**Product**
An add-in RAID controller card for servers. It runs eight internal SAS or SATA drives as one protected array.

**Who needs it and why**
Server builders and their service technicians. A failed drive or a power cut must not lose data, and a failed card must be quick to replace.

**Goals**
- Eight drives on one card, with all cables inside the server.
- Unwritten data survives two days without mains, using our existing battery pack on its lead.
- A technician can move the cache memory to a replacement card by hand.
- A signal for the server's drive-activity lamp.

**Must fit**
- PCIe x8 slot: contact tab 51.3 mm long, key 57.15 mm from the board's bracket end, board 1.57 mm thick.
- Half-length, full-height card: 167.65 x 111.15 mm at most. Parts stand at most 14.47 mm above the board and 2.67 mm below it.
- Full-height PCIe bracket opening, which the card must close.
- Standard 240-contact DDR2 cache module, 133.35 x 30 mm.
- Two SFF-8484 drive cables, 32 contacts each, arriving over the card's top edge.

**Power and environment**
- At most 25 W, from the slot alone.
- Continuous running in 45 °C air. The air flows along the card towards the bracket, normally at 2 m/s and at 1 m/s with the fans at their slowest.

**Targets**
- Mass: 150 g at most, without cache module, battery and cables.
- Volume: 100,000 a year.
- Cost: a middle-priced product. Reliability comes before the last saving.

**Maker**
An electronics manufacturer with its own assembly and test lines. Its usual suppliers cover moulding, machining, casting, sheet metal, wire and extrusion work, circuit boards, printed and cut films, finishing and catalogue components.

**Design reasoning**

**What the slot leaves free**

The standard fixes the lower edge, the bracket and the height above and below the board. Three things then compete for the rest: a 133.35 mm memory module, two wide drive cables and a hot processor.

A bought RAID processor takes 11 W and an eight-port SAS controller 3 W. With memory, regulators and small parts I estimate 21 W, or 21 / 12 = 1.75 A from the slot's 12 V. The hard cases are the processor in slow air and the 14.47 mm ceiling.

**Laying the memory flat**

An upright module is 30 mm tall, twice the ceiling, so the module lies parallel to the board in a right-angle socket. The socket is 141 mm long and largely sets the 159 mm board.

Which way the module points is the main layout choice. Pointing towards the fingers, it would cover the processor. The socket's mouth allows for module chips down to 7.7 - 2.2 = 5.5 mm above the board, so little height would remain for cooling. Pointing towards the top edge, it covers only the drive connectors, which are 4.2 mm high. The module then ends at 72 + 9 + 30 = 111 mm, just inside 111.15 mm.

The bought socket has two ejector levers. Opened by 30°, their feet push the module 2.4 mm out of its 3.6 mm deep slot, and the technician pulls it the rest of the way.

**Bringing cables in under the module**

Each SFF-8484 connector carries four drives, so two carry eight. Their contact blades sit only 0.6 mm above the board's top face, which leaves no room for the lower half of a cable plug. I therefore cut the board away under each plug, 46.1 mm wide and starting 92.2 mm from the finger edge. Both connectors stay on the top side and the plugs slide in over the card's top edge.

The battery lead has a shrouded four-pin header with a keying slot. A two-pin header near the bracket serves the activity lamp.

**Cooling a bare die without a fan**

The processor's die is 13 mm square and its top is 2.3 mm above the board. With the thermal film squeezed to 0.1 mm, about 12 mm remains under the ceiling. A 10 mm fan would leave 2 mm for metal, so the card uses the server's air.

The sink is 35.5 x 53 x 11.5 mm, with 14 fins along the airflow. It sits at the end where air arrives first. It has about 0.0108 m² of surface and 360 mm² of open channel.

- **At 2 m/s:** the channel air warms by 14 K, 7 K on average. Assuming 40 W/m²K, the surface adds 11 / (40 x 0.0108) = 25 K. With 2 K across the film, the die is near 79 °C, against the processor's 110 °C limit.
- **At 1 m/s:** the same sum with 30 W/m²K gives 45 + 14 + 34 + 2 = 95 °C. The 15 K left must cover the air that passes round the sink and the heat's spread through the 2 mm base. A sink with ten fins, 38 mm wide and 10.5 mm high, would have only 0.007 m² of surface and 230 mm² of channel. Its die would reach about 120 °C, 10 K over the limit. To make room for the wider sink, the battery header stands on its bracket side, 5 mm from the fins.

Copper would spread heat better, but the same shape weighs 78 g instead of 23 g. The card would go from 128 g to about 180 g, over the limit. The sink is 6063 aluminium.

**Pressing the sink down**

Thermal tape needs no clamp. However, 0.25 mm of tape at 1 W/mK over this die costs 1.5 K/W, or 16 K. The thin film at 4 W/mK costs 0.1 / (4 x 169) x 1000 = 0.15 K/W, but it needs pressure. I aim for 20 to 50 N.

A Z-shaped clip of 1.4 mm stainless spring wire lies in a groove between the two middle fins. Its arms hook under two soldered anchors, 63.5 mm apart on a diagonal. Each arm is formed 20° too high, so fitting it twists the 44 mm middle run. Twist alone would give 70,000 x 0.377 x 0.70 / 44 / 18 = 23 N at each hook. Bending softens this to an estimated 12 to 16 N, or 24 to 32 N in total. The anchors' legs are bent outward under the board, so solder alone does not carry the pull.

A bare die chips if the sink rocks on it. A polycarbonate frame round the die, 0.75 mm thick, clears the chip's substrate by 0.15 mm and limits tipping to about 1°. Without it the sink could tip by more than 4°. The frame's 14 mm window also centres the sink within 0.5 mm.

**Holding the card in 2.67 mm**

The bracket has a blank face, because every cable is internal. Two ears bend in under the board and take M3 screws from above. A standard 2.4 mm nut under a 0.86 mm ear would reach 3.26 mm below the board. Instead, each ear has a drawn, tapped collar 1.0 mm high, which gives 1.86 mm of thread. The M3 x 4 screw ends 2.43 mm below the board; a 5 mm screw would end at 3.43 mm.

**Making 100,000 a year**

- **Board:** ten-layer FR4, routed with 1 mm inside corners. The fingers have a 20° bevel on both faces to lead them into the slot.
- **Bracket:** galvanised strip in a progressive die, which pierces, draws, taps and bends in one pass. This asks for one thickness, reliefs beside the ears and bend radii near the sheet thickness. Tumbling removes the burr.
- **Sink:** extruded, sawn, tumbled and black anodised. Every feature, including the clip's groove, must run the full length.
- **Clip:** bent on a CNC wire former, with one bend radius throughout.
- **Thermal film, die frame and labels:** die-cut from sheet, with rounded corners.
- **Bought:** chips, connectors, socket, headers, anchors and screws.

**Building it up**

1. Solder the chips, then the connectors, socket, headers and anchors.
2. Bond the two large chips to the board with four epoxy beads each.
3. Stick the frame and film to the sink and set it on the die.
4. Lay the clip in its groove and slide it 3 mm, one hook deep into its loop. Press the other arm down inside its loop and slide the clip back to the middle.
5. Bring the labelled bracket in from the end, drive two screws and add the remaining labels.

**Check against the brief**

- **Eight drives, two cables:** met, with two 32-contact connectors.
- **Card size:** length met; the board is 159 mm long and an open ejector lever reaches 165.2 mm. The board's 111.15 mm height is the limit itself, so its drawing must allow no plus tolerance. The fitted module ends only 0.15 mm inside the height limit, so its tolerance must be checked.
- **Height above:** met for the main parts, 14.0 mm over the sink's label.
- **Height below:** 2.43 mm at the screw tips, but ISO 7045 lets a 4 mm screw measure 4.24 mm, which leaves nothing for a thin board. A tighter length must be ordered. Small parts on both faces must be held to these limits in the board layout.
- **Slot, bracket opening and cache module:** met on standard sizes: a 51.3 mm tab with its key at 57.15 mm, a blank 18.42 x 120 mm bracket and a 133.8 mm slot for the 133.35 mm module.
- **Moving the cache by hand:** the levers provide for it; their force is to be tested. The battery feeds the module through the card, so pulling the module loses unwritten data. The buyer must say whether that data has to move too, which would take a battery on the module.
- **Quick replacement:** one chassis screw and four plugs to undo; to be timed.
- **Two days on battery:** not shown. The pack's capacity over the module's self-refresh current must give 48 hours, then be tested with both.
- **Activity lamp:** met, by its own header.
- **25 W:** estimated at 21 W, to be measured.
- **45 °C air:** not yet shown. The sums leave 31 K with 2 m/s inside the channels and 15 K with 1 m/s, but some air will pass round the sink; how much must be worked out before release. This is the weakest point, and the die must be measured in 45 °C air at 1 m/s. The SAS controller has no sink and stands in the processor sink's exhaust, at about 45 + 28 = 73 °C with 1 m/s inside the channels and hotter with less, so its temperature needs the same work.
- **150 g:** open. I estimate about 128 g before the board's copper and small parts, which must fit in the other 22 g; to be summed from the board layout, then weighed.
- **Volume:** the processes suit 100,000 a year.
- **Cost:** not costed.

One trade-off remains. The connectors clear the module's space by only 1.3 mm, so unplugging a drive cable with the module fitted needs a trial.

design.py (build123d, millimetres) builds the pieces and their assembly, and ends with product, the parts list, where each made piece names the folder of its shop programs. Its other words: bodies: what moves as one, the first standing still; joins: how the copies of a body hold; joints: a tree, each at 0 in the pose drawn; holds_by: the pair that keeps a setting, or hand, or load; flexible: thin and springy; stops: copies that meet at the end of a range; order: each copy with the way it comes from, and how far; show: about six seconds of the product at work; stands: false if it is held, hung or bolted down; mounted: what a wall, door or bench holds; set: formed after fitting; part_of: the larger machine; in_place: wound, tied or threaded where it sits; yearly: how many are made in a year; spec: the ratings, loads, sizes and flows of such a product; tools: tool points with their payload.

FILE: design.py
"""Full-height PCIe x8 SAS RAID controller card, lying with its parts up."""
from math import cos, radians, sin, sqrt, tan

from build123d import *


# Places on the card: x from the bracket's end, y from the fingers' edge, z from the board's top face.
# Board; the lower edge is that of a PCIe CEM x8 card
BOARD_L, BOARD_H, CARD_H, BOARD_T = 159, 105.5, 111.15, 1.57
FOOT_L, FOOT_Y, EDGE_Y = 15, 4.5, 12.75
HOOK_TAB_X = (33.35, 41.35)  # the tab that keeps the card out of an older slot
KEY_X, KEY_W, KEY_DEPTH = 57.15, 1.9, 8.4
TAB_X, TAB_CHAMFER = (KEY_X - 12.15, KEY_X + 39.15), 0.5
BEVEL_DEPTH, BEVEL_ANGLE = 1.3, 20
TOP_EAR_L, ROUTER_R = 8.7, 1
PLUG_NOTCHES, NOTCH_Y = ((12.8, 78), (88.5, 149.5)), 96
LEVER_NOTCH_X, LEVER_NOTCH_Y = 152, 101.8
SCREW_X, SCREW_YS, SCREW_HOLE = 7.5, (9.35, 94.75), 3.2
TOOLING_HOLE = (154.3, 16.5)
GRID, PIN, PIN_HOLE, LEAD = 2.54, 0.64, 1.0, BOARD_T + 1  # header pins, and how far leads go down
JTAG_AT, JTAG_PINS = (37.4, 15.4), 6

# Bracket: PCIe CEM full height, 120 x 18.42 x 0.86 (strip of 0.034 inch)
SHEET, BEND_R = 0.034 * IN, 0.8
FACE_X, FACE_TOP, FACE_W = -1.9, 15.6, 18.42  # outer face
FLANGE_Y, BRACKET_L = 104.86, 120.02
TOE_W, TOE_L, CORNER_R = 10.2, 7.2, 1.2
FLANGE_L, FLANGE_W, FLANGE_DROP, JOG_L = 10.6, 19.05, 2.54, 4.5
CLAMP_SLOT, CLAMP_OUT = 4.42, 5.08  # notch for the chassis's 6-32 screw
EAR_W, EAR_END = 9.4, 12
RELIEF_W, RELIEF_TOP, RELIEF_R, NICK_L, NICK_DEPTH = 1.6, 0, 0.7, 2, 0.3
THREAD, COLLAR_H = 3, 1.0  # drawn collars with 1.9 of M3 thread; a card may stand only 2.67 under its board
FACE_LOW, TOE_Y = FACE_TOP - FACE_W, FLANGE_Y - BRACKET_L
FLANGE_TOP = FACE_TOP - FLANGE_DROP
FLANGE_LOW, EAR_ROOT = FLANGE_TOP - FLANGE_W, BEND_R - BOARD_T
CARRIER_YS = (SCREW_YS[0] + EAR_W / 2 + RELIEF_W, SCREW_YS[1] - EAR_W / 2 - RELIEF_W)

# Chips
CPU_AT, CPU_W, CPU_TOP = (127.3, 44.4), 37.5, 1.5
DIE_W, DIE_TOP, BALL_H = 13, 2.3, 0.5
SAS_AT, SAS_W, SAS_TOP = (81.5, 44.5), 27, 1.1
CAP_W, CAP_TOP, CAP_CORNER, CAP_DRAFT, SLUG_D, SLUG_T = 24.5, 2.3, 1.8, 30, 18.3, 0.3
BOND_L, BOND_W, BOND_H = 6.5, 1.3, 1.2
FLASH_AT, FLASH_BODY, FLASH_LEADS, FLASH_REACH = (77, 18.8), (18.4, 12), 24, 0.8  # TSOP-48
LOGIC_AT, LOGIC_BODY, LOGIC_LEADS, LOGIC_REACH = (51.5, 28.5), (10, 10), 16, 1  # TQFP-64
CHIP_H, CHIP_EDGE, WING_PITCH, WING_W, WING_T, WING_FOOT = 1.2, 0.2, 0.5, 0.2, 0.15, 0.4

# Heat sink, pad, clip and anchors
PAD_SIZE, PAD_T, PAD_GAP, PAD_R = (14, 14), 0.125, 0.1, 0.5  # phase-change film, 4 W/mK, squeezed to PAD_GAP: 0.2 K/W
GUARD_W, GUARD_T = 31, 0.75  # frame round pad and bare die: the sink tips 1 degree and shifts 0.5 at most
SINK_L, SINK_H, SINK_BASE = 35.5, 11.5, 2
FINS, FIN_PITCH, FIN_ROOT, FIN_TIP, FIN_R = 14, 4, 1.1, 0.9, 0.4
RIB_H, GROOVE_W, GROOVE_FLOOR = 4.5, 1.7, 2.4
SINK_Z = DIE_TOP + PAD_GAP
WIRE, WIRE_R = 1.4, 2.1
WIRE_Z = SINK_Z + GROOVE_FLOOR + WIRE / 2
ARM_X, ARM_KINK = 22, 6  # the clip slides 3 along its groove, which draws a hook's tip out of its loop
HOOK_DIP, HOOK_RISE, HOOK_TIP = 35, 60, 2.6
ARM_FREE = 20  # free, each arm stands this many degrees higher: 12 N at each hook
ANCHOR_SPAN, ANCHOR_Y = 63.5, 18
ANCHOR_X = sqrt((ANCHOR_SPAN / 2) ** 2 - ANCHOR_Y ** 2)
LOOP_D, LOOP_TOP, BASE_H = 0.8, 7.2, 2.5  # LOOP_TOP: the middle of the wire
CLINCH, CLINCH_R, CLINCH_L = 45, 0.8, 1.6  # the legs are bent outward under the board before soldering

# Memory socket: 240-contact DDR2 DIMM, module 133.35 x 1.27, key 4 off centre, latch notch 17.8 up
SOCKET_AT, SOCKET_L, SOCKET_D, SOCKET_H = (83, 72), 141, 13.7, 11
STAND_D, SOCKET_UNDER, TOWER_W, TOWER_D, SOCKET_WALL = 8.7, 4.7, 6.5, 22.3, 0.7
MODULE_Z, SLOT_L, SLOT_H, SLOT_FLOOR = 7.7, 133.8, 1.5, 9
SLOT_DEPTH, MOUTH_H = 3.6, 4.4  # the mouth clears the module's chips
MODULE_KEY_X, MODULE_KEY_W, MODULE_KEY_H = -4, 1.3, 3.5
GROOVES, GROOVE_PITCH, GROOVE_FIRST, TOP_GROOVE = 15, 4, 3.1, (1.8, 7.5, 0.6)
COVER_L, COVER_D, SEAM = 123.6, 7.8, 0.2
WINDOWS, WINDOW_Z, KEY_WINDOW = ((-57, -9), (3.2, 57)), (2.3, 6.1), (1.6, 2.4)
SKIRT_H, FUNNEL_L, FUNNEL_H = 1.5, 3, 5  # the strip that holds the tails, and the towers' lead-in
END_POCKET_X, END_POCKET_STEP = (63.3, 69.7), 1.6
TAIL, TAIL_HOLE, TAIL_ROWS = 0.4, 0.7, (5.5, 7.5, 1.5, 3.5)  # the module's front faces the board
LOCKS = [(x, 5.5) for x in (-66.5, MODULE_KEY_X, 66.5)]  # forked board locks, which enter before the tails
LOCK_HOLE, LOCK_W, LOCK_T, LOCK_SLIT, LOCK_Z, KEY_RIB = 2, 1.9, 0.4, 0.5, (-3.6, 4), 3.6
PIVOT, PIVOT_D, PIVOT_PLAY = (68.2, 13.3), 1.8, 0.2
LEVER_T, HEAD_T, LEVER_OPEN = 3.6, 5, 30
LEVER_IN, LEVER_OUT, LEVER_REACH, LEVER_HEEL = -1.3, 2.3, -3.7, -5.6
CORNER_GROOVE, CHEEK_Y = ((LEVER_IN, 0.4), (1, SLOT_FLOOR - PIVOT[1])), -1.5  # a groove between two cheeks clears the module's corner
NOSE_Y, HEAD = (12.7, 14.6), ((1.4, 12.6), (3.6, 12.6), (5.3, 13.9), (5, 19.3), (1.4, 15.3))

# Drive connectors: SFF-8484, 32 contacts at 1.27, right angle
PLUG_XS, PLUG_Y, PLUG_L, PLUG_H = (49, 119.9), 88, 55.5, 4.2
PLUG_BODY, POST_W, POST_D, HOOD_D, HOOD_T, HOOD_GAP, HOOD_SLIT = 4.5, 4.2, 12.2, 9.6, 0.8, 3.5, 1
PLUG_CONTACTS, PLUG_PITCH, BLADE_T, BLADE_Z, PLUG_TAIL = 32, 1.27, 1.2, 0.6, 1.6  # 1.6 free over the blade
BLADE_KEY = 1.2  # the leg at the blade's end that bars a cable turned over
NOSE_NOTCH_W, NOSE_NOTCH_Y = PLUG_L - 2 * POST_W - 1, PLUG_Y + PLUG_BODY - 0.3  # the board is cut away under the cable's plug
PLUG_FOOT, PLUG_FOOT_H, PEG_D, PEG_HOLE, PEG_Y = 1.5, 2, 1.4, 1.6, 3

# Headers
BATTERY_AT, BATTERY_BOX, BATTERY_WALL, BATTERY_SLOT, BATTERY_PIN = (98, 17.5), (12.8, 8.9, 8.8), 1.1, 4, 8
LAMP_AT, LAMP_BOX, LAMP_WALL, LAMP_NOTCH, LAMP_PIN = (9.2, 76), (5, 8, 9), 0.7, 3, 7
JUMPER_AT, JUMPER_PIN, JUMPER_SEAT, FLOOR = (150.8, 69.6), 10.4, 0.6, 1.8

# Blank labels: length, width
LABEL_T, LABEL_R = 0.1, 1.5
SINK_LABEL, SINK_LABEL_X = (13, 38), 124.4
BRACKET_LABEL, BRACKET_LABEL_R, BRACKET_LABEL_AT = (77, 11.5), 0.5, (50, 4.8)
SERIAL_LABEL, SERIAL_LABEL_AT = (50, 7), (41.6, 75.7)
REVISION_LABEL, REVISION_LABEL_AT = (19, 6.2), (30.4, 82.4)
CHIP_LABEL, CHIP_LABEL_R = (8.8, 6.7), 0.8

LOW = (Align.CENTER, Align.CENTER, Align.MIN)
TOP = -FLANGE_LOW  # the board's top face over the floor


def row(count, pitch):
    return [(k - (count - 1) / 2) * pitch for k in range(count)]


def moved(points, to):
    return [(to[0] + x, to[1] + y) for x, y in points]


def block(xs, ys, zs):
    """A box between three pairs of limits."""
    return Solid.make_box(*(abs(b - a) for a, b in (xs, ys, zs))).translate((min(xs), min(ys), min(zs)))


ANCHORS = moved([(-ANCHOR_X, -ANCHOR_Y), (ANCHOR_X, ANCHOR_Y)], CPU_AT)
ANCHOR_LEGS = [(0, -GRID), (0, GRID)]
BATTERY_PINS = [(x, y) for x in row(2, GRID) for y in row(2, GRID)]
LAMP_PINS = [(0, y) for y in row(2, GRID)]
JUMPER_PINS = [(x, 0) for x in row(2, GRID)]
JTAG_HOLES = [(x, 0) for x in row(JTAG_PINS, GRID)]
PEGS = [(x, PEG_Y) for x in row(2, PLUG_L - POST_W)]
CONTACT_XS = [MODULE_KEY_X + 2.5 + k for k in range(63, -1, -1)] + [MODULE_KEY_X - 2.5 - k for k in range(56)]
TAILS = [(x, TAIL_ROWS[2 * face + k % 2]) for face in (0, 1) for k, x in enumerate(CONTACT_XS)]


def board_outline():
    (tab0, tab1), (hook0, hook1), ((a0, a1), (b0, b1)) = TAB_X, HOOK_TAB_X, PLUG_NOTCHES
    with BuildSketch() as outline:
        Polygon((0, FOOT_Y), (FOOT_L, FOOT_Y), (FOOT_L, EDGE_Y), (hook0, EDGE_Y), (hook0, FOOT_Y), (hook1, FOOT_Y),
                (hook1, EDGE_Y), (tab0, EDGE_Y), (tab0, 0), (tab1, 0), (tab1, EDGE_Y), (BOARD_L, EDGE_Y),
                (BOARD_L, BOARD_H), (LEVER_NOTCH_X, BOARD_H), (LEVER_NOTCH_X, LEVER_NOTCH_Y), (b1, LEVER_NOTCH_Y),
                (b1, NOTCH_Y), (b0, NOTCH_Y), (b0, BOARD_H), (a1, BOARD_H), (a1, NOTCH_Y), (a0, NOTCH_Y), (a0, BOARD_H),
                (TOP_EAR_L, BOARD_H), (TOP_EAR_L, CARD_H), (0, CARD_H), align=None)
        with Locations([(x, NOSE_NOTCH_Y) for x in PLUG_XS]):
            Rectangle(NOSE_NOTCH_W, POST_D, align=(Align.CENTER, Align.MIN), mode=Mode.SUBTRACT)
        fillet(outline.vertices().filter_by(lambda v: v.Y > 0), ROUTER_R)
        with Locations((KEY_X, 0)):
            SlotOverall(2 * KEY_DEPTH, KEY_W, rotation=90, mode=Mode.SUBTRACT)
        chamfer(outline.vertices().group_by(Axis.Y)[0], TAB_CHAMFER)
    return outline.sketch


def make_board():
    holes = {SCREW_HOLE: [(SCREW_X, y) for y in SCREW_YS] + [TOOLING_HOLE],
             TAIL_HOLE: moved(TAILS, SOCKET_AT),
             LOCK_HOLE: moved(LOCKS, SOCKET_AT),
             PEG_HOLE: [p for x in PLUG_XS for p in moved(PEGS, (x, PLUG_Y))],
             PIN_HOLE: moved(JTAG_HOLES, JTAG_AT) + moved(BATTERY_PINS, BATTERY_AT) + moved(LAMP_PINS, LAMP_AT)
             + moved(JUMPER_PINS, JUMPER_AT) + [p for at in ANCHORS for p in moved(ANCHOR_LEGS, at)]}
    rise = BEVEL_DEPTH * tan(radians(BEVEL_ANGLE))
    with BuildPart() as board:
        with BuildSketch():
            add(board_outline())
            for d, places in holes.items():
                with Locations(places):
                    Circle(d / 2, mode=Mode.SUBTRACT)
        extrude(amount=BOARD_T)
        with BuildSketch(Plane.YZ):  # lead-in bevel on both faces of the fingers
            Polygon((0, 0), (BEVEL_DEPTH, 0), (0, rise), align=None)
            Polygon((0, BOARD_T), (0, BOARD_T - rise), (BEVEL_DEPTH, BOARD_T), align=None)
        extrude(amount=BOARD_L, mode=Mode.SUBTRACT)
    return board.part


def bracket_edges():
    """The face's upper and lower edge, each from the toe to the flange's bend, as corners (y, z, radius)."""
    mid, r, jog, bend = FACE_TOP - FACE_W / 2, SHEET / 2, FLANGE_Y - JOG_L, FLANGE_Y - BEND_R
    upper, lower = ([(TOE_Y, mid + side * TOE_W / 2, CORNER_R), (TOE_Y + TOE_L, mid + side * TOE_W / 2, r),
                     (TOE_Y + TOE_L + (FACE_W - TOE_W) / 2, mid + side * FACE_W / 2, r)] for side in (1, -1))
    for y in CARRIER_YS:  # nicks where two punches meet
        upper += [(y - NICK_L / 2, FACE_TOP, r), (y, FACE_TOP - NICK_DEPTH, 0), (y + NICK_L / 2, FACE_TOP, r)]
    for y in SCREW_YS:  # a relief on each side of an ear
        relief = [(EAR_W / 2, EAR_ROOT, 0), (EAR_W / 2, RELIEF_TOP, RELIEF_R),
                  (EAR_W / 2 + RELIEF_W, RELIEF_TOP, RELIEF_R), (EAR_W / 2 + RELIEF_W, FACE_LOW, r)]
        lower += [(y - d, z, r) for d, z, r in relief[::-1]] + [(y + d, z, r) for d, z, r in relief]
    upper += [(jog, FACE_TOP, r), (jog + FLANGE_DROP, FLANGE_TOP, r), (bend, FLANGE_TOP, 0)]
    lower += [(jog + FLANGE_DROP, FLANGE_LOW, r), (bend, FLANGE_LOW, 0)]
    return upper, lower


def make_bracket():
    inner, outer_r, ear_z = FACE_X + SHEET, BEND_R + SHEET, -BOARD_T
    upper, lower = bracket_edges()
    with BuildPart() as bracket:
        with BuildSketch(Plane.YZ.offset(FACE_X)) as face:
            Polygon([(y, z) for y, z, _ in lower + upper[::-1]], align=None)
            for y, z, r in lower + upper:
                if r:
                    fillet(face.vertices().sort_by_distance((y, z, 0))[0], r)
        extrude(amount=SHEET)
        # flange, bent outward
        bend_x = FACE_X - BEND_R
        with BuildSketch(Plane.XY.offset(FLANGE_LOW)), Locations((bend_x, FLANGE_Y - BEND_R)):
            Circle(outer_r)
            Circle(BEND_R, mode=Mode.SUBTRACT)
            Rectangle(outer_r, outer_r, align=Align.MIN, mode=Mode.INTERSECT)
        extrude(amount=FLANGE_W)
        with BuildSketch(Plane.XZ.offset(-FLANGE_Y)) as flange:
            with Locations((bend_x, FLANGE_LOW)):
                Rectangle(FLANGE_L - BEND_R, FLANGE_W, align=(Align.MAX, Align.MIN))
            fillet(flange.vertices().group_by(Axis.X)[0], CORNER_R)
            with Locations((FACE_X - CLAMP_OUT, FLANGE_LOW)):
                SlotCenterToCenter(2 * (FACE_LOW - FLANGE_LOW), CLAMP_SLOT, rotation=90, mode=Mode.SUBTRACT)
        extrude(amount=-SHEET)
        # ears, bent inward under the board
        for y in SCREW_YS:
            with BuildSketch(Plane.XZ.offset(-y)), Locations((inner + BEND_R, EAR_ROOT)):
                Circle(outer_r)
                Circle(BEND_R, mode=Mode.SUBTRACT)
                Rectangle(outer_r, outer_r, align=Align.MAX, mode=Mode.INTERSECT)
            extrude(amount=EAR_W / 2, both=True)
            with BuildSketch(Plane.XY.offset(ear_z)) as ear:
                with Locations((EAR_END, y)):
                    Rectangle(EAR_END - inner - BEND_R, EAR_W, align=(Align.MAX, Align.CENTER))
                fillet(ear.vertices().group_by(Axis.X)[-1], CORNER_R)
            extrude(amount=-SHEET)
            with Locations((SCREW_X, y, ear_z - SHEET - COLLAR_H)):
                Cylinder((THREAD + SHEET) / 2, COLLAR_H, align=LOW)
                Cylinder(THREAD / 2, COLLAR_H + SHEET, align=LOW, mode=Mode.SUBTRACT)
    return bracket.part


def make_screw():
    """ISO 7045 M3 x 4, with a locking patch on its thread."""
    with BuildPart() as screw:
        Cylinder(2.8, 2.4, align=LOW)
        fillet(screw.edges().sort_by(Axis.Z)[-1], 1.35)
        with Locations((0, 0, -4)):
            Cylinder(THREAD / 2, 4, align=LOW)
        with Locations((0, 0, 2.4)):
            Box(3, 0.7, 2.6, mode=Mode.SUBTRACT)
            Box(0.7, 3, 2.6, mode=Mode.SUBTRACT)
    return screw.part


def make_substrate(width, top):
    with BuildPart() as package:
        Box(width - 1, width - 1, BALL_H, align=LOW)  # the field of solder balls
        with Locations((0, 0, BALL_H)):
            Box(width, width, top - BALL_H, align=LOW)
    return package.part


def make_processor():
    with BuildPart() as chip:
        add(make_substrate(CPU_W, CPU_TOP))
        with Locations((0, 0, CPU_TOP)):
            Box(DIE_W, DIE_W, DIE_TOP - CPU_TOP, align=LOW)
    return chip.part


def make_mould_cap():
    with BuildPart() as cap:
        with BuildSketch() as plan:
            Rectangle(CAP_W, CAP_W)
            chamfer(plan.vertices(), CAP_CORNER)
        extrude(amount=CAP_TOP - SAS_TOP, taper=CAP_DRAFT)
        with Locations((0, 0, CAP_TOP - SAS_TOP - SLUG_T)):
            Cylinder(SLUG_D / 2, SLUG_T, align=LOW, mode=Mode.SUBTRACT)
    return cap.part


def make_heat_slug():
    with BuildPart() as slug:
        Cylinder(SLUG_D / 2, SLUG_T, align=LOW)
    return slug.part


def make_chip_body(size):
    with BuildPart() as body:
        Box(*size, CHIP_H, align=LOW)
        chamfer(body.edges().filter_by(Axis.Z) + body.edges().group_by(Axis.Z)[-1], CHIP_EDGE)
    return body.part


def make_chip_leads(size, count, reach, sides):
    """A row of gull wings on two or four sides."""
    knee, heel, level = reach - 1.5 * WING_FOOT, reach - WING_FOOT, CHIP_H / 2
    with BuildPart() as wing:
        with BuildSketch(Plane.XZ):
            Polygon((0, level), (knee - WING_T / 2, level), (heel - WING_T / 2, 0), (reach, 0), (reach, WING_T),
                    (heel + WING_T / 2, WING_T), (knee + WING_T / 2, level + WING_T), (0, level + WING_T), align=None)
        extrude(amount=WING_W / 2, both=True)
    with BuildPart() as leads:
        with PolarLocations(size[0] / 2, sides), GridLocations(0, WING_PITCH, 1, count):
            add(wing.part)
    return leads.part


def make_corner_bond():
    """A bead that lies along x against a chip's side at y = 0."""
    with BuildPart() as bead:
        Box(BOND_L, BOND_W, BOND_H, align=(Align.CENTER, Align.MAX, Align.MIN))
        fillet(bead.edges().filter_by(lambda e: e.center().Z > 0 and e.center().Y < 0), BOND_H - 0.2)
    return bead.part


def make_sheet(size, radius=LABEL_R, thickness=LABEL_T):
    """A die-cut label or pad."""
    with BuildPart() as sheet:
        with BuildSketch():
            RectangleRounded(*size, radius)
        extrude(amount=thickness)
    return sheet.part


def make_thermal_pad():
    return make_sheet(PAD_SIZE, PAD_R, PAD_T)


def make_die_guard():
    with BuildPart() as guard:
        with BuildSketch():
            RectangleRounded(GUARD_W, GUARD_W, PAD_R)
            RectangleRounded(*PAD_SIZE, PAD_R, mode=Mode.SUBTRACT)
        extrude(amount=GUARD_T)
    return guard.part


def sink_section():
    with BuildSketch() as section:
        Rectangle((FINS - 1) * FIN_PITCH + FIN_ROOT, SINK_BASE, align=(Align.CENTER, Align.MIN))
        for y in row(FINS, FIN_PITCH):
            Polygon((y - FIN_ROOT / 2, SINK_BASE), (y + FIN_ROOT / 2, SINK_BASE),
                    (y + FIN_TIP / 2, SINK_H), (y - FIN_TIP / 2, SINK_H), align=None)
        Rectangle(FIN_PITCH, RIB_H, align=(Align.CENTER, Align.MIN))
        roots = section.vertices().filter_by(lambda v: abs(v.Y - SINK_BASE) < 0.01 and abs(v.X) < (FINS - 1) * FIN_PITCH / 2)
        fillet(roots + section.vertices().group_by(Axis.Y)[0], FIN_R)
        fillet(section.vertices().group_by(Axis.Y)[-1], FIN_R / 2)
        with Locations((0, RIB_H)):  # the clip's groove
            SlotOverall(2 * (RIB_H - GROOVE_FLOOR), GROOVE_W, rotation=90, mode=Mode.SUBTRACT)
    return section.sketch


def make_heat_sink():
    with BuildPart() as sink:
        with BuildSketch(Plane.YZ):
            add(sink_section())
        extrude(amount=SINK_L / 2, both=True)
    return sink.part


def clip_corners():
    """Corners of the wire's middle line, tip to tip; each hook is lowest under its anchor's loop."""
    dip, rise = radians(HOOK_DIP), radians(HOOK_RISE)
    reach, lean = WIRE_R / cos((dip + rise) / 2), (rise - dip) / 2
    centre = LOOP_TOP - (LOOP_D + WIRE) / 2 + WIRE_R - WIRE_Z
    x, z = ANCHOR_X + reach * sin(lean), centre - reach * cos(lean)
    half = [(ARM_X, 0, 0), (ARM_X, ARM_KINK, 0), (ARM_X, ANCHOR_Y, z + (x - ARM_X) * tan(dip)),
            (x, ANCHOR_Y, z), (x + HOOK_TIP * cos(rise), ANCHOR_Y, z + HOOK_TIP * sin(rise))]
    return [(-x, -y, z) for x, y, z in half[::-1]] + half


def make_clip():
    with BuildPart() as clip:
        with BuildLine() as path:
            FilletPolyline(clip_corners(), radius=WIRE_R)
        with BuildSketch(Plane(path.line @ 0, z_dir=path.line % 0)):
            Circle(WIRE / 2)
        sweep()
    return clip.part

def make_anchor_loop():
    knee = -BOARD_T - LOOP_D / 4
    toe = (GRID + CLINCH_L * sin(radians(CLINCH)), knee - CLINCH_L * cos(radians(CLINCH)))
    with BuildPart() as loop:
        with BuildLine(Plane.YZ):
            RadiusArc((0, LOOP_TOP), (GRID, LOOP_TOP - GRID), GRID)
            FilletPolyline((GRID, LOOP_TOP - GRID), (GRID, knee), toe, radius=CLINCH_R)
        with BuildSketch(Plane.XZ), Locations((0, LOOP_TOP)):
            Circle(LOOP_D / 2)
        sweep()
        mirror(about=Plane.XZ)
    return loop.part

def make_strip(cells, hole):
    """The black base of an anchor or a pin header: one cell for each place."""
    with BuildPart() as strip:
        with BuildSketch(), Locations(cells):
            RectangleRounded(GRID, GRID, 0.4)
            add(hole, mode=Mode.SUBTRACT)
        extrude(amount=BASE_H)
    return strip.part


def make_pin(height):
    with BuildPart() as pin:
        with Locations((0, 0, -LEAD)):
            Box(PIN, PIN, height + LEAD, align=LOW)
        chamfer(pin.edges().filter_by(Plane.XY), PIN / 4)
    return pin.part


def make_shroud(size, wall, pins, gap):
    """An upright shrouded header, with a gap in its front wall that keys the plug."""
    with BuildPart() as shroud:
        Box(*size, align=LOW)
        fillet(shroud.edges().filter_by(Axis.Z), wall / 4)
        with Locations((0, 0, FLOOR)):
            Box(size[0] - 2 * wall, size[1] - 2 * wall, size[2], align=LOW, mode=Mode.SUBTRACT)
        add(gap, mode=Mode.SUBTRACT)
        with Locations(pins):
            Box(PIN, PIN, FLOOR, align=LOW, mode=Mode.SUBTRACT)
    return shroud.part


def make_battery_header():
    front = -BATTERY_BOX[1] / 2
    return make_shroud(BATTERY_BOX, BATTERY_WALL, BATTERY_PINS,
                       block(row(2, BATTERY_SLOT), (front, front + BATTERY_WALL), (0, BATTERY_BOX[2])))


def make_lamp_header():
    width, depth, height = LAMP_BOX
    return make_shroud(LAMP_BOX, LAMP_WALL, LAMP_PINS, block((-LAMP_WALL, width), row(2, depth), (height - LAMP_NOTCH, height)))


def make_socket():
    half, (pivot_x, pivot_y), (groove_w, groove_l, groove_d) = SOCKET_L / 2, PIVOT, TOP_GROOVE
    lever_z = [MODULE_Z + z for z in row(2, LEVER_T + PIVOT_PLAY)]
    foot_stop = pivot_x + LEVER_REACH * cos(radians(LEVER_OPEN)) + LEVER_HEEL * sin(radians(LEVER_OPEN))
    with BuildPart() as socket:
        # one half, mirrored: stand, slot body and tower
        add(block((0, half), (0, STAND_D), (0, SOCKET_H)))
        add(block((0, half), (0, SOCKET_D), (SOCKET_UNDER, SOCKET_H)))
        add(block((half - TOWER_W, half), (0, TOWER_D), (SOCKET_UNDER, SOCKET_H)))
        add([block((0, SLOT_L / 2), (SLOT_FLOOR, TOWER_D), [MODULE_Z + z for z in row(2, SLOT_H)]),
             block((0, half - TOWER_W), (SLOT_FLOOR + SLOT_DEPTH, SOCKET_D), [MODULE_Z + z for z in row(2, MOUTH_H)]),
             block((0, COVER_L / 2 + TAIL), (SOCKET_WALL, STAND_D - SOCKET_WALL), (0, WINDOW_Z[1])),
             block((pivot_x + LEVER_IN, half), (pivot_y, TOWER_D), lever_z),
             block((foot_stop, half), (pivot_y + LEVER_HEEL - PIVOT_PLAY, pivot_y + PIVOT_D / 2), lever_z),
             block(END_POCKET_X, (0, STAND_D / 2), (WINDOW_Z[1], SOCKET_H - 1)),
             block((END_POCKET_X[0] + END_POCKET_STEP, END_POCKET_X[1]), (0, STAND_D / 2), (0, WINDOW_Z[1])),
             block((0, COVER_L / 2), (COVER_D - SEAM, COVER_D), (SOCKET_H - SEAM, SOCKET_H)),
             block((COVER_L / 2 - SEAM, COVER_L / 2), (0, COVER_D), (SOCKET_H - SEAM, SOCKET_H)),
             block((COVER_L / 2 - SEAM, COVER_L / 2), (0, SEAM), (0, SOCKET_H))], mode=Mode.SUBTRACT)
        with BuildSketch(Plane.XY.offset(SOCKET_H)):
            with Locations([(GROOVE_FIRST + k * GROOVE_PITCH, 0) for k in range(GROOVES)]):
                Rectangle(groove_w, groove_l, align=(Align.CENTER, Align.MIN))
            with Locations((pivot_x, 0)):
                Rectangle(groove_w, pivot_y, align=(Align.CENTER, Align.MIN))
        extrude(amount=-groove_d, mode=Mode.SUBTRACT)
        with Locations([(GROOVE_FIRST + k * GROOVE_PITCH, groove_l - groove_d, SOCKET_H) for k in range(GROOVES)]):
            Box(groove_w, 2 * groove_d, 4 * groove_d, mode=Mode.SUBTRACT)
        with Locations((pivot_x, pivot_y, SOCKET_UNDER)):
            Cylinder((PIVOT_D + PIVOT_PLAY) / 2, SOCKET_H, align=LOW, mode=Mode.SUBTRACT)
        with BuildSketch(Plane.YZ), Locations((TOWER_D, MODULE_Z)):
            Polygon((0, -FUNNEL_H / 2), (0, FUNNEL_H / 2), (-FUNNEL_L, SLOT_H / 2), (-FUNNEL_L, -SLOT_H / 2), align=None)
        extrude(amount=half, mode=Mode.SUBTRACT)
        mirror(about=Plane.YZ)
        with BuildSketch(Plane.XZ):
            for left, right in WINDOWS:
                with Locations((left, WINDOW_Z[0])):
                    RectangleRounded(right - left, WINDOW_Z[1] - WINDOW_Z[0], 1, align=Align.MIN)
            with Locations((MODULE_KEY_X, WINDOW_Z[1])):
                Rectangle(*KEY_WINDOW, align=(Align.CENTER, Align.MAX))
        extrude(amount=-SOCKET_WALL, mode=Mode.SUBTRACT)
        add([block((side * COVER_L / 2, MODULE_KEY_X + side * KEY_WINDOW[0] / 2), (0, SEAM), (SKIRT_H - SEAM, SKIRT_H))
             for side in (-1, 1)], mode=Mode.SUBTRACT)
        with Locations((MODULE_KEY_X, SLOT_FLOOR + MODULE_KEY_H / 2, MODULE_Z)):
            Box(MODULE_KEY_W, MODULE_KEY_H, SLOT_H)
        add(block([MODULE_KEY_X + x for x in row(2, KEY_RIB)], (STAND_D / 2, STAND_D), (0, WINDOW_Z[1])))
        with Locations(LOCKS):
            Box(LOCK_W, LOCK_T, LOCK_Z[1], align=LOW, mode=Mode.SUBTRACT)
    return socket.part


def make_board_lock():
    with BuildPart() as lock:
        with BuildSketch(Plane.XZ) as blade, Locations((0, LOCK_Z[0])):
            Rectangle(LOCK_W, LOCK_Z[1] - LOCK_Z[0], align=(Align.CENTER, Align.MIN))
            chamfer(blade.vertices().group_by(Axis.Y)[0], LOCK_W / 4)
            SlotOverall(-2 * LOCK_Z[0], LOCK_SLIT, rotation=90, mode=Mode.SUBTRACT)
        extrude(amount=LOCK_T / 2, both=True)
    return lock.part


def make_socket_tails():
    with BuildPart() as tails:
        with BuildSketch(Plane.XY.offset(-LEAD)), Locations(TAILS):
            Rectangle(TAIL, TAIL)
        extrude(amount=LEAD + WINDOW_Z[1])
    return tails.part


def make_lever():
    """About its pivot: the foot lies under the module's edge, the nose in its side notch."""
    floor = SLOT_FLOOR - PIVOT[1]
    with BuildPart() as lever:
        with BuildSketch():
            Polygon((LEVER_REACH, floor), (LEVER_REACH, LEVER_HEEL), (LEVER_OUT / 2, LEVER_HEEL), (LEVER_OUT, floor),
                    (LEVER_OUT, NOSE_Y[1]), (LEVER_REACH, NOSE_Y[1]), (LEVER_REACH, NOSE_Y[0]), (LEVER_IN, NOSE_Y[0]),
                    (LEVER_IN, CHEEK_Y), align=None)
        extrude(amount=LEVER_T / 2, both=True)
        with BuildSketch():
            Polygon(*CORNER_GROOVE, (LEVER_REACH, floor), (LEVER_REACH, 0), align=None)
        extrude(amount=SLOT_H / 2, both=True, mode=Mode.SUBTRACT)
        add(block((LEVER_OUT - 0.4, LEVER_OUT), (floor / 2, HEAD[0][1]), row(2, LEVER_T / 4)), mode=Mode.SUBTRACT)
        with BuildSketch():
            Polygon(*HEAD, align=None)
        extrude(amount=HEAD_T / 2, both=True)
        Cylinder(PIVOT_D / 2, 2 * (SOCKET_H - TOP_GROOVE[2] - MODULE_Z))
    return lever.part


def make_drive_connector():
    half, inside, blade = PLUG_L / 2, PLUG_L / 2 - POST_W, row(2, (PLUG_CONTACTS + 1) * PLUG_PITCH)
    with BuildPart() as plug:
        add(block((inside, half), (0, POST_D), (0, PLUG_H)))
        add(block((half, half + PLUG_FOOT), (0, POST_D), (0, PLUG_FOOT_H)))
        mirror(about=Plane.YZ)
        add(block((-half, half), (0, PLUG_BODY), (0, PLUG_H)))
        add(block((HOOD_GAP - inside, inside), (0, HOOD_D), (PLUG_H - HOOD_T, PLUG_H)))
        add(block([HOOD_GAP / 2 + x for x in row(2, HOOD_SLIT)], (PLUG_BODY, HOOD_D), (0, PLUG_H)), mode=Mode.SUBTRACT)
        add(block(blade, (0, HOOD_D), (BLADE_Z, BLADE_Z + BLADE_T)))
        add(block((blade[0], blade[0] + BLADE_KEY), (PLUG_BODY, HOOD_D), (BLADE_Z - BLADE_KEY, BLADE_Z)))
        with Locations([(x, -PLUG_TAIL / 2) for x in row(PLUG_CONTACTS, PLUG_PITCH)]):
            Box(TAIL, PLUG_TAIL, TAIL / 2, align=LOW)
        with Locations([(x, y, -LEAD) for x, y in PEGS]):
            Cylinder(PEG_D / 2, LEAD, align=LOW)
    return plug.part


def on_card(at, z=0, turn=0):
    return Location((at[0], at[1], TOP + z), (0, 0, turn))


def bond_places(at, width):
    """Four beads for a chip: two on its front side, two on its right side."""
    along = (width - BOND_L) / 2
    return [on_card(at, 0, turn) * Pos(x, -width / 2) for turn in (0, 90) for x in (-along, along)]


LEVER_ATS = moved([(-PIVOT[0], PIVOT[1]), PIVOT], SOCKET_AT)

if __name__ == "__main__":
    screw, lever, bond, plug = make_screw(), make_lever(), make_corner_bond(), make_drive_connector()
    anchor_base, anchor_loop = make_strip([(0, y) for y in row(3, GRID)], Circle(LOOP_D / 2)), make_anchor_loop()
    battery_pin, lamp_pin, jumper_pin = make_pin(BATTERY_PIN), make_pin(LAMP_PIN), make_pin(JUMPER_PIN)
    chip_label, lock = make_sheet(CHIP_LABEL, CHIP_LABEL_R), make_board_lock()
    bracket_face = on_card((FACE_X + SHEET, BRACKET_LABEL_AT[0]), BRACKET_LABEL_AT[1]) * Plane.YZ.location
    assembly = Compound(children=[
        on_card((0, 0), -BOARD_T) * make_board(),  # Board-1
        on_card((0, 0)) * make_bracket(),  # Bracket-1
        *[on_card((SCREW_X, y)) * screw for y in SCREW_YS],  # Screw, thread lock
        on_card(CPU_AT) * make_processor(),  # Processor-1
        on_card(SAS_AT) * make_substrate(SAS_W, SAS_TOP),  # SAS controller-1
        on_card(SAS_AT, SAS_TOP) * make_mould_cap(),  # SAS controller cap-1
        on_card(SAS_AT, CAP_TOP - SLUG_T) * make_heat_slug(),  # SAS controller heat slug-1
        *[place * bond for place in bond_places(CPU_AT, CPU_W) + bond_places(SAS_AT, SAS_W)],  # Corner bond
        on_card(FLASH_AT) * make_chip_body(FLASH_BODY),  # Boot flash-1
        on_card(FLASH_AT) * make_chip_leads(FLASH_BODY, FLASH_LEADS, FLASH_REACH, 2),  # Flash leads-1
        on_card(LOGIC_AT) * make_chip_body(LOGIC_BODY),  # Logic chip-1
        on_card(LOGIC_AT) * make_chip_leads(LOGIC_BODY, LOGIC_LEADS, LOGIC_REACH, 4),  # Logic leads-1
        on_card(CPU_AT, SINK_Z - PAD_T) * make_thermal_pad(),  # Thermal pad-1
        on_card(CPU_AT, SINK_Z - GUARD_T) * make_die_guard(),  # Die guard-1
        on_card(CPU_AT, SINK_Z) * make_heat_sink(),  # Heat sink-1
        on_card(CPU_AT, WIRE_Z) * make_clip(),  # Spring clip-1
        *[on_card(at) * anchor_base for at in ANCHORS],  # Anchor base
        *[on_card(at) * anchor_loop for at in ANCHORS],  # Anchor loop
        on_card(SOCKET_AT) * make_socket(),  # Memory socket-1
        on_card(SOCKET_AT) * make_socket_tails(),  # Socket tails-1
        *[on_card(at) * lock for at in moved(LOCKS, SOCKET_AT)],  # Board lock
        on_card(LEVER_ATS[0], MODULE_Z) * Rot(0, 180, 0) * lever,  # Ejector lever-1
        on_card(LEVER_ATS[1], MODULE_Z) * lever,  # Ejector lever-2
        on_card((PLUG_XS[0], PLUG_Y)) * plug,  # Drive connector A-1
        on_card((PLUG_XS[1], PLUG_Y)) * plug,  # Drive connector B-1
        on_card(BATTERY_AT) * make_battery_header(),  # Battery header-1
        *[on_card(at) * battery_pin for at in moved(BATTERY_PINS, BATTERY_AT)],  # Battery pin
        on_card(LAMP_AT) * make_lamp_header(),  # Activity header-1
        *[on_card(at) * lamp_pin for at in moved(LAMP_PINS, LAMP_AT)],  # Activity pin
        on_card(JUMPER_AT) * make_strip(JUMPER_PINS, Rectangle(JUMPER_SEAT, JUMPER_SEAT)),  # Jumper header-1
        *[on_card(at) * jumper_pin for at in moved(JUMPER_PINS, JUMPER_AT)],  # Jumper pin
        on_card((SINK_LABEL_X, CPU_AT[1]), SINK_Z + SINK_H) * make_sheet(SINK_LABEL),  # Sink label-1
        bracket_face * make_sheet(BRACKET_LABEL, BRACKET_LABEL_R),  # Bracket label-1
        on_card(SERIAL_LABEL_AT, SOCKET_H) * make_sheet(SERIAL_LABEL),  # Serial label-1
        on_card(REVISION_LABEL_AT, SOCKET_H) * make_sheet(REVISION_LABEL),  # Revision label-1
        *[place * chip_label for place in (on_card(FLASH_AT, CHIP_H), on_card(LOGIC_AT, CHIP_H, 90))],  # Chip label
    ])


def copies(name, count):
    return [f"{name}-{k + 1}" for k in range(count)]


def bought(name, finish, material, grams):
    return {"bought": name, "finish": finish, "material": material, "grams": grams}


def put(*names, way=(0, 0, 1)):
    return {"put": list(names), "from": way, "travel": 20}


SOCKET = "DDR2 240-contact right-angle DIMM socket with detented ejector levers"
SAS_CHIP = "eight-port 3 Gb/s SAS controller, 27 mm BGA with heat slug, 1.2 V 3 W"
FLASH, LOGIC = "NOR flash chip 16 Mbit, TSOP-48, 3.3 V", "programmable logic chip, TQFP-64, 3.3 V"
ANCHOR, PLUG = "solder anchor 5.08 mm for wire clips", "SFF-8484 right-angle SAS connector, 32 contacts"
BATTERY, LAMP, JUMPER = "shrouded header 2 x 2, 2.54 mm, 3 A", "shrouded header 1 x 2, 2.54 mm", "pin header 1 x 2, 2.54 mm"
BLACK, CREAM = "#1b1b1d plastic", "#eadfc4 plastic"

product = {
    "name": "PCIe SAS RAID controller card",
    "yearly": 100000,
    "part_of": "server",
    "stands": False,
    "mounted": ["Bracket-1"],  # the server's slot grips the board's fingers too
    "pieces": {
        "Board": {"folder": "board", "material": "FR4", "finish": "#24452f plastic"},
        "Bracket": {"folder": "bracket", "material": "galvanised steel DX51D", "finish": "zinc steel"},
        "Heat sink": {"folder": "heat_sink", "material": "aluminium 6063-T6", "finish": "#1e1e22 anodised"},
        "Spring clip": {"folder": "spring_clip", "material": "stainless spring steel 301", "finish": "stainless steel", "flexible": True},
        "Thermal pad": {"folder": "thermal_pad", "material": "silicone", "finish": "grey rubber"},
        "Die guard": {"folder": "die_guard", "material": "PC V0", "finish": BLACK},
        **{f"{name} label": {"folder": f"{name.lower()}_label", "material": "PET", "finish": "white plastic"}
           for name in ("Sink", "Bracket", "Serial", "Revision", "Chip")},
        "Screw, thread lock": {"bought": "ISO7045 M3x4", "finish": "zinc steel"},
        "Processor": bought("RAID I/O processor, 37.5 mm flip-chip BGA, 1.35 V 11 W", "#3c5a2c plastic", "FR4", 5),
        "SAS controller": bought(SAS_CHIP, "#2f5f48 plastic", "FR4", 1.6),
        "SAS controller cap": bought(SAS_CHIP, "#303032 plastic", "epoxy", 1),
        "SAS controller heat slug": bought(SAS_CHIP, "#d2c9bb matt nickel", "copper", 0.7),
        "Boot flash": bought(FLASH, "#303032 plastic", "epoxy", 0.45),
        "Flash leads": bought(FLASH, "tin", "copper", 0.02),
        "Logic chip": bought(LOGIC, "#303032 plastic", "epoxy", 0.2),
        "Logic leads": bought(LOGIC, "tin", "copper", 0.03),
        "Corner bond": bought("corner-bond epoxy resin, dispensed", "#a3161c plastic", "epoxy resin", 0.01),
        "Anchor base": bought(ANCHOR, BLACK, "PBT-GF30 V0", 0.07),
        "Anchor loop": {**bought(ANCHOR, "tin", "phosphor bronze", 0.1), "set": True},
        "Memory socket": bought(SOCKET, "#34373e plastic", "LCP V0", 16),
        "Socket tails": bought(SOCKET, "tin", "phosphor bronze", 2.9),
        "Board lock": bought(SOCKET, "tin", "phosphor bronze", 0.04),
        "Ejector lever": bought(SOCKET, CREAM, "PA6 V0", 0.4),
        "Drive connector A": bought(PLUG, "#29292b plastic", "LCP V0", 3),
        "Drive connector B": bought(PLUG, CREAM, "LCP V0", 3),
        "Battery header": bought(BATTERY, "#f1e9dc plastic", "PA6 V0", 0.7),
        "Battery pin": bought(BATTERY, "gold", "brass C260", 0.03),
        "Activity header": bought(LAMP, CREAM, "PA6 V0", 0.2),
        "Activity pin": bought(LAMP, "tin", "brass C260", 0.03),
        "Jumper header": bought(JUMPER, BLACK, "PBT-GF30 V0", 0.05),
        "Jumper pin": bought(JUMPER, "tin", "brass C260", 0.03),
    },
    "bodies": {"card": ["Board-1"], "left lever": ["Ejector lever-1"], "right lever": ["Ejector lever-2"]},
    "joins": [
        *[[name, "Board-1", "solder"] for name in [
            "Processor-1", "SAS controller-1", "Flash leads-1", "Logic leads-1", "Socket tails-1", "Drive connector A-1",
            "Drive connector B-1", *copies("Board lock", 3), *copies("Anchor loop", 2), *copies("Battery pin", 4),
            *copies("Activity pin", 2), *copies("Jumper pin", 2)]],
        # pressed in by the header's maker; the pins have barbs too
        *[[name, "Jumper header-1", "press"] for name in copies("Jumper pin", 2)],
        *[[name, other, "glue"] for k, name in enumerate(copies("Corner bond", 8))
          for other in ("Board-1", "Processor-1" if k < 4 else "SAS controller-1")],
        ["Thermal pad-1", "Heat sink-1", "glue"],
        ["Die guard-1", "Heat sink-1", "glue"],
        # hooked under the loops, where its preload holds it
        *[["Spring clip-1", name, "snap"] for name in copies("Anchor loop", 2)],
        ["Sink label-1", "Heat sink-1", "glue"],
        ["Bracket label-1", "Bracket-1", "glue"],
        ["Serial label-1", "Memory socket-1", "glue"],
        ["Revision label-1", "Memory socket-1", "glue"],
        ["Chip label-1", "Boot flash-1", "glue"],
        ["Chip label-2", "Logic chip-1", "glue"],
    ],
    "joints": [{"name": side, "type": "hinge", "on": "card", "moves": side, "at": [*at, TOP + MODULE_Z], "axis": [0, 0, way],
                "range": [0, LEVER_OPEN], "holds_by": ["Memory socket-1", name]}  # by detents inside the bought socket
               for side, at, way, name in zip(("left lever", "right lever"), LEVER_ATS, (1, -1), copies("Ejector lever", 2))],
    "stops": [{"joint": side, "at": end, "between": [name, "Memory socket-1"]}
              for side, name in zip(("left lever", "right lever"), copies("Ejector lever", 2)) for end in (0, LEVER_OPEN)],
    "order": [
        put("Board-1"),
        put("Processor-1"),
        put("SAS controller-1", "SAS controller cap-1", "SAS controller heat slug-1"),
        put("Boot flash-1", "Flash leads-1"),
        put("Logic chip-1", "Logic leads-1"),
        put("Drive connector A-1", "Drive connector B-1"),
        put("Memory socket-1", "Socket tails-1", *copies("Board lock", 3), *copies("Ejector lever", 2)),
        put("Battery header-1", *copies("Battery pin", 4)),
        put("Activity header-1", *copies("Activity pin", 2)),
        put("Jumper header-1", *copies("Jumper pin", 2)),
        put("Anchor base-1", "Anchor loop-1"),
        put("Anchor base-2", "Anchor loop-2"),
        *[{"put": copies("Corner bond", 8)[k::2], "in_place": "poured"} for k in (0, 1)],
        {"group": "cooler", "steps": [put("Heat sink-1"), *[put(name, way=(0, 0, -1)) for name in ("Die guard-1", "Thermal pad-1")]]},
        put("@cooler"),
        # laid in its groove and slid along it, one hook deep into its loop; the other arm is then pressed down
        # inside its loop, and the clip slid back to the middle
        put("Spring clip-1"),
        {"group": "labelled bracket", "steps": [put("Bracket-1"), put("Bracket label-1", way=(1, 0, 0))]},
        put("@labelled bracket", way=(-1, 0, 0)),
        put(*copies("Screw, thread lock", 2)),
        put("Sink label-1", "Serial label-1"),
        put("Revision label-1", *copies("Chip label", 2)),
    ],

    "show": [
        {"move": {"left lever": LEVER_OPEN, "right lever": LEVER_OPEN}, "seconds": 2},
        {"move": {"left lever": 0, "right lever": 0}, "seconds": 2},
        {"light": True, "seconds": 2},
    ],
    "spec": {
        "mates": [["Board-1", "PCIe card"], ["Bracket-1", "PCIe bracket"]],
        "swap": {"pull": [0, 1, 0], "grip": "Bracket-1", "tools": True},
        "air": {"in": [1, 0, 0], "watts": 21, "rise": 15, "m_s": 2},  # leaves by the server's vents, the bracket being blank
        "volts": 12,
        "watts": 21,
        "grams": 128,
    },
}
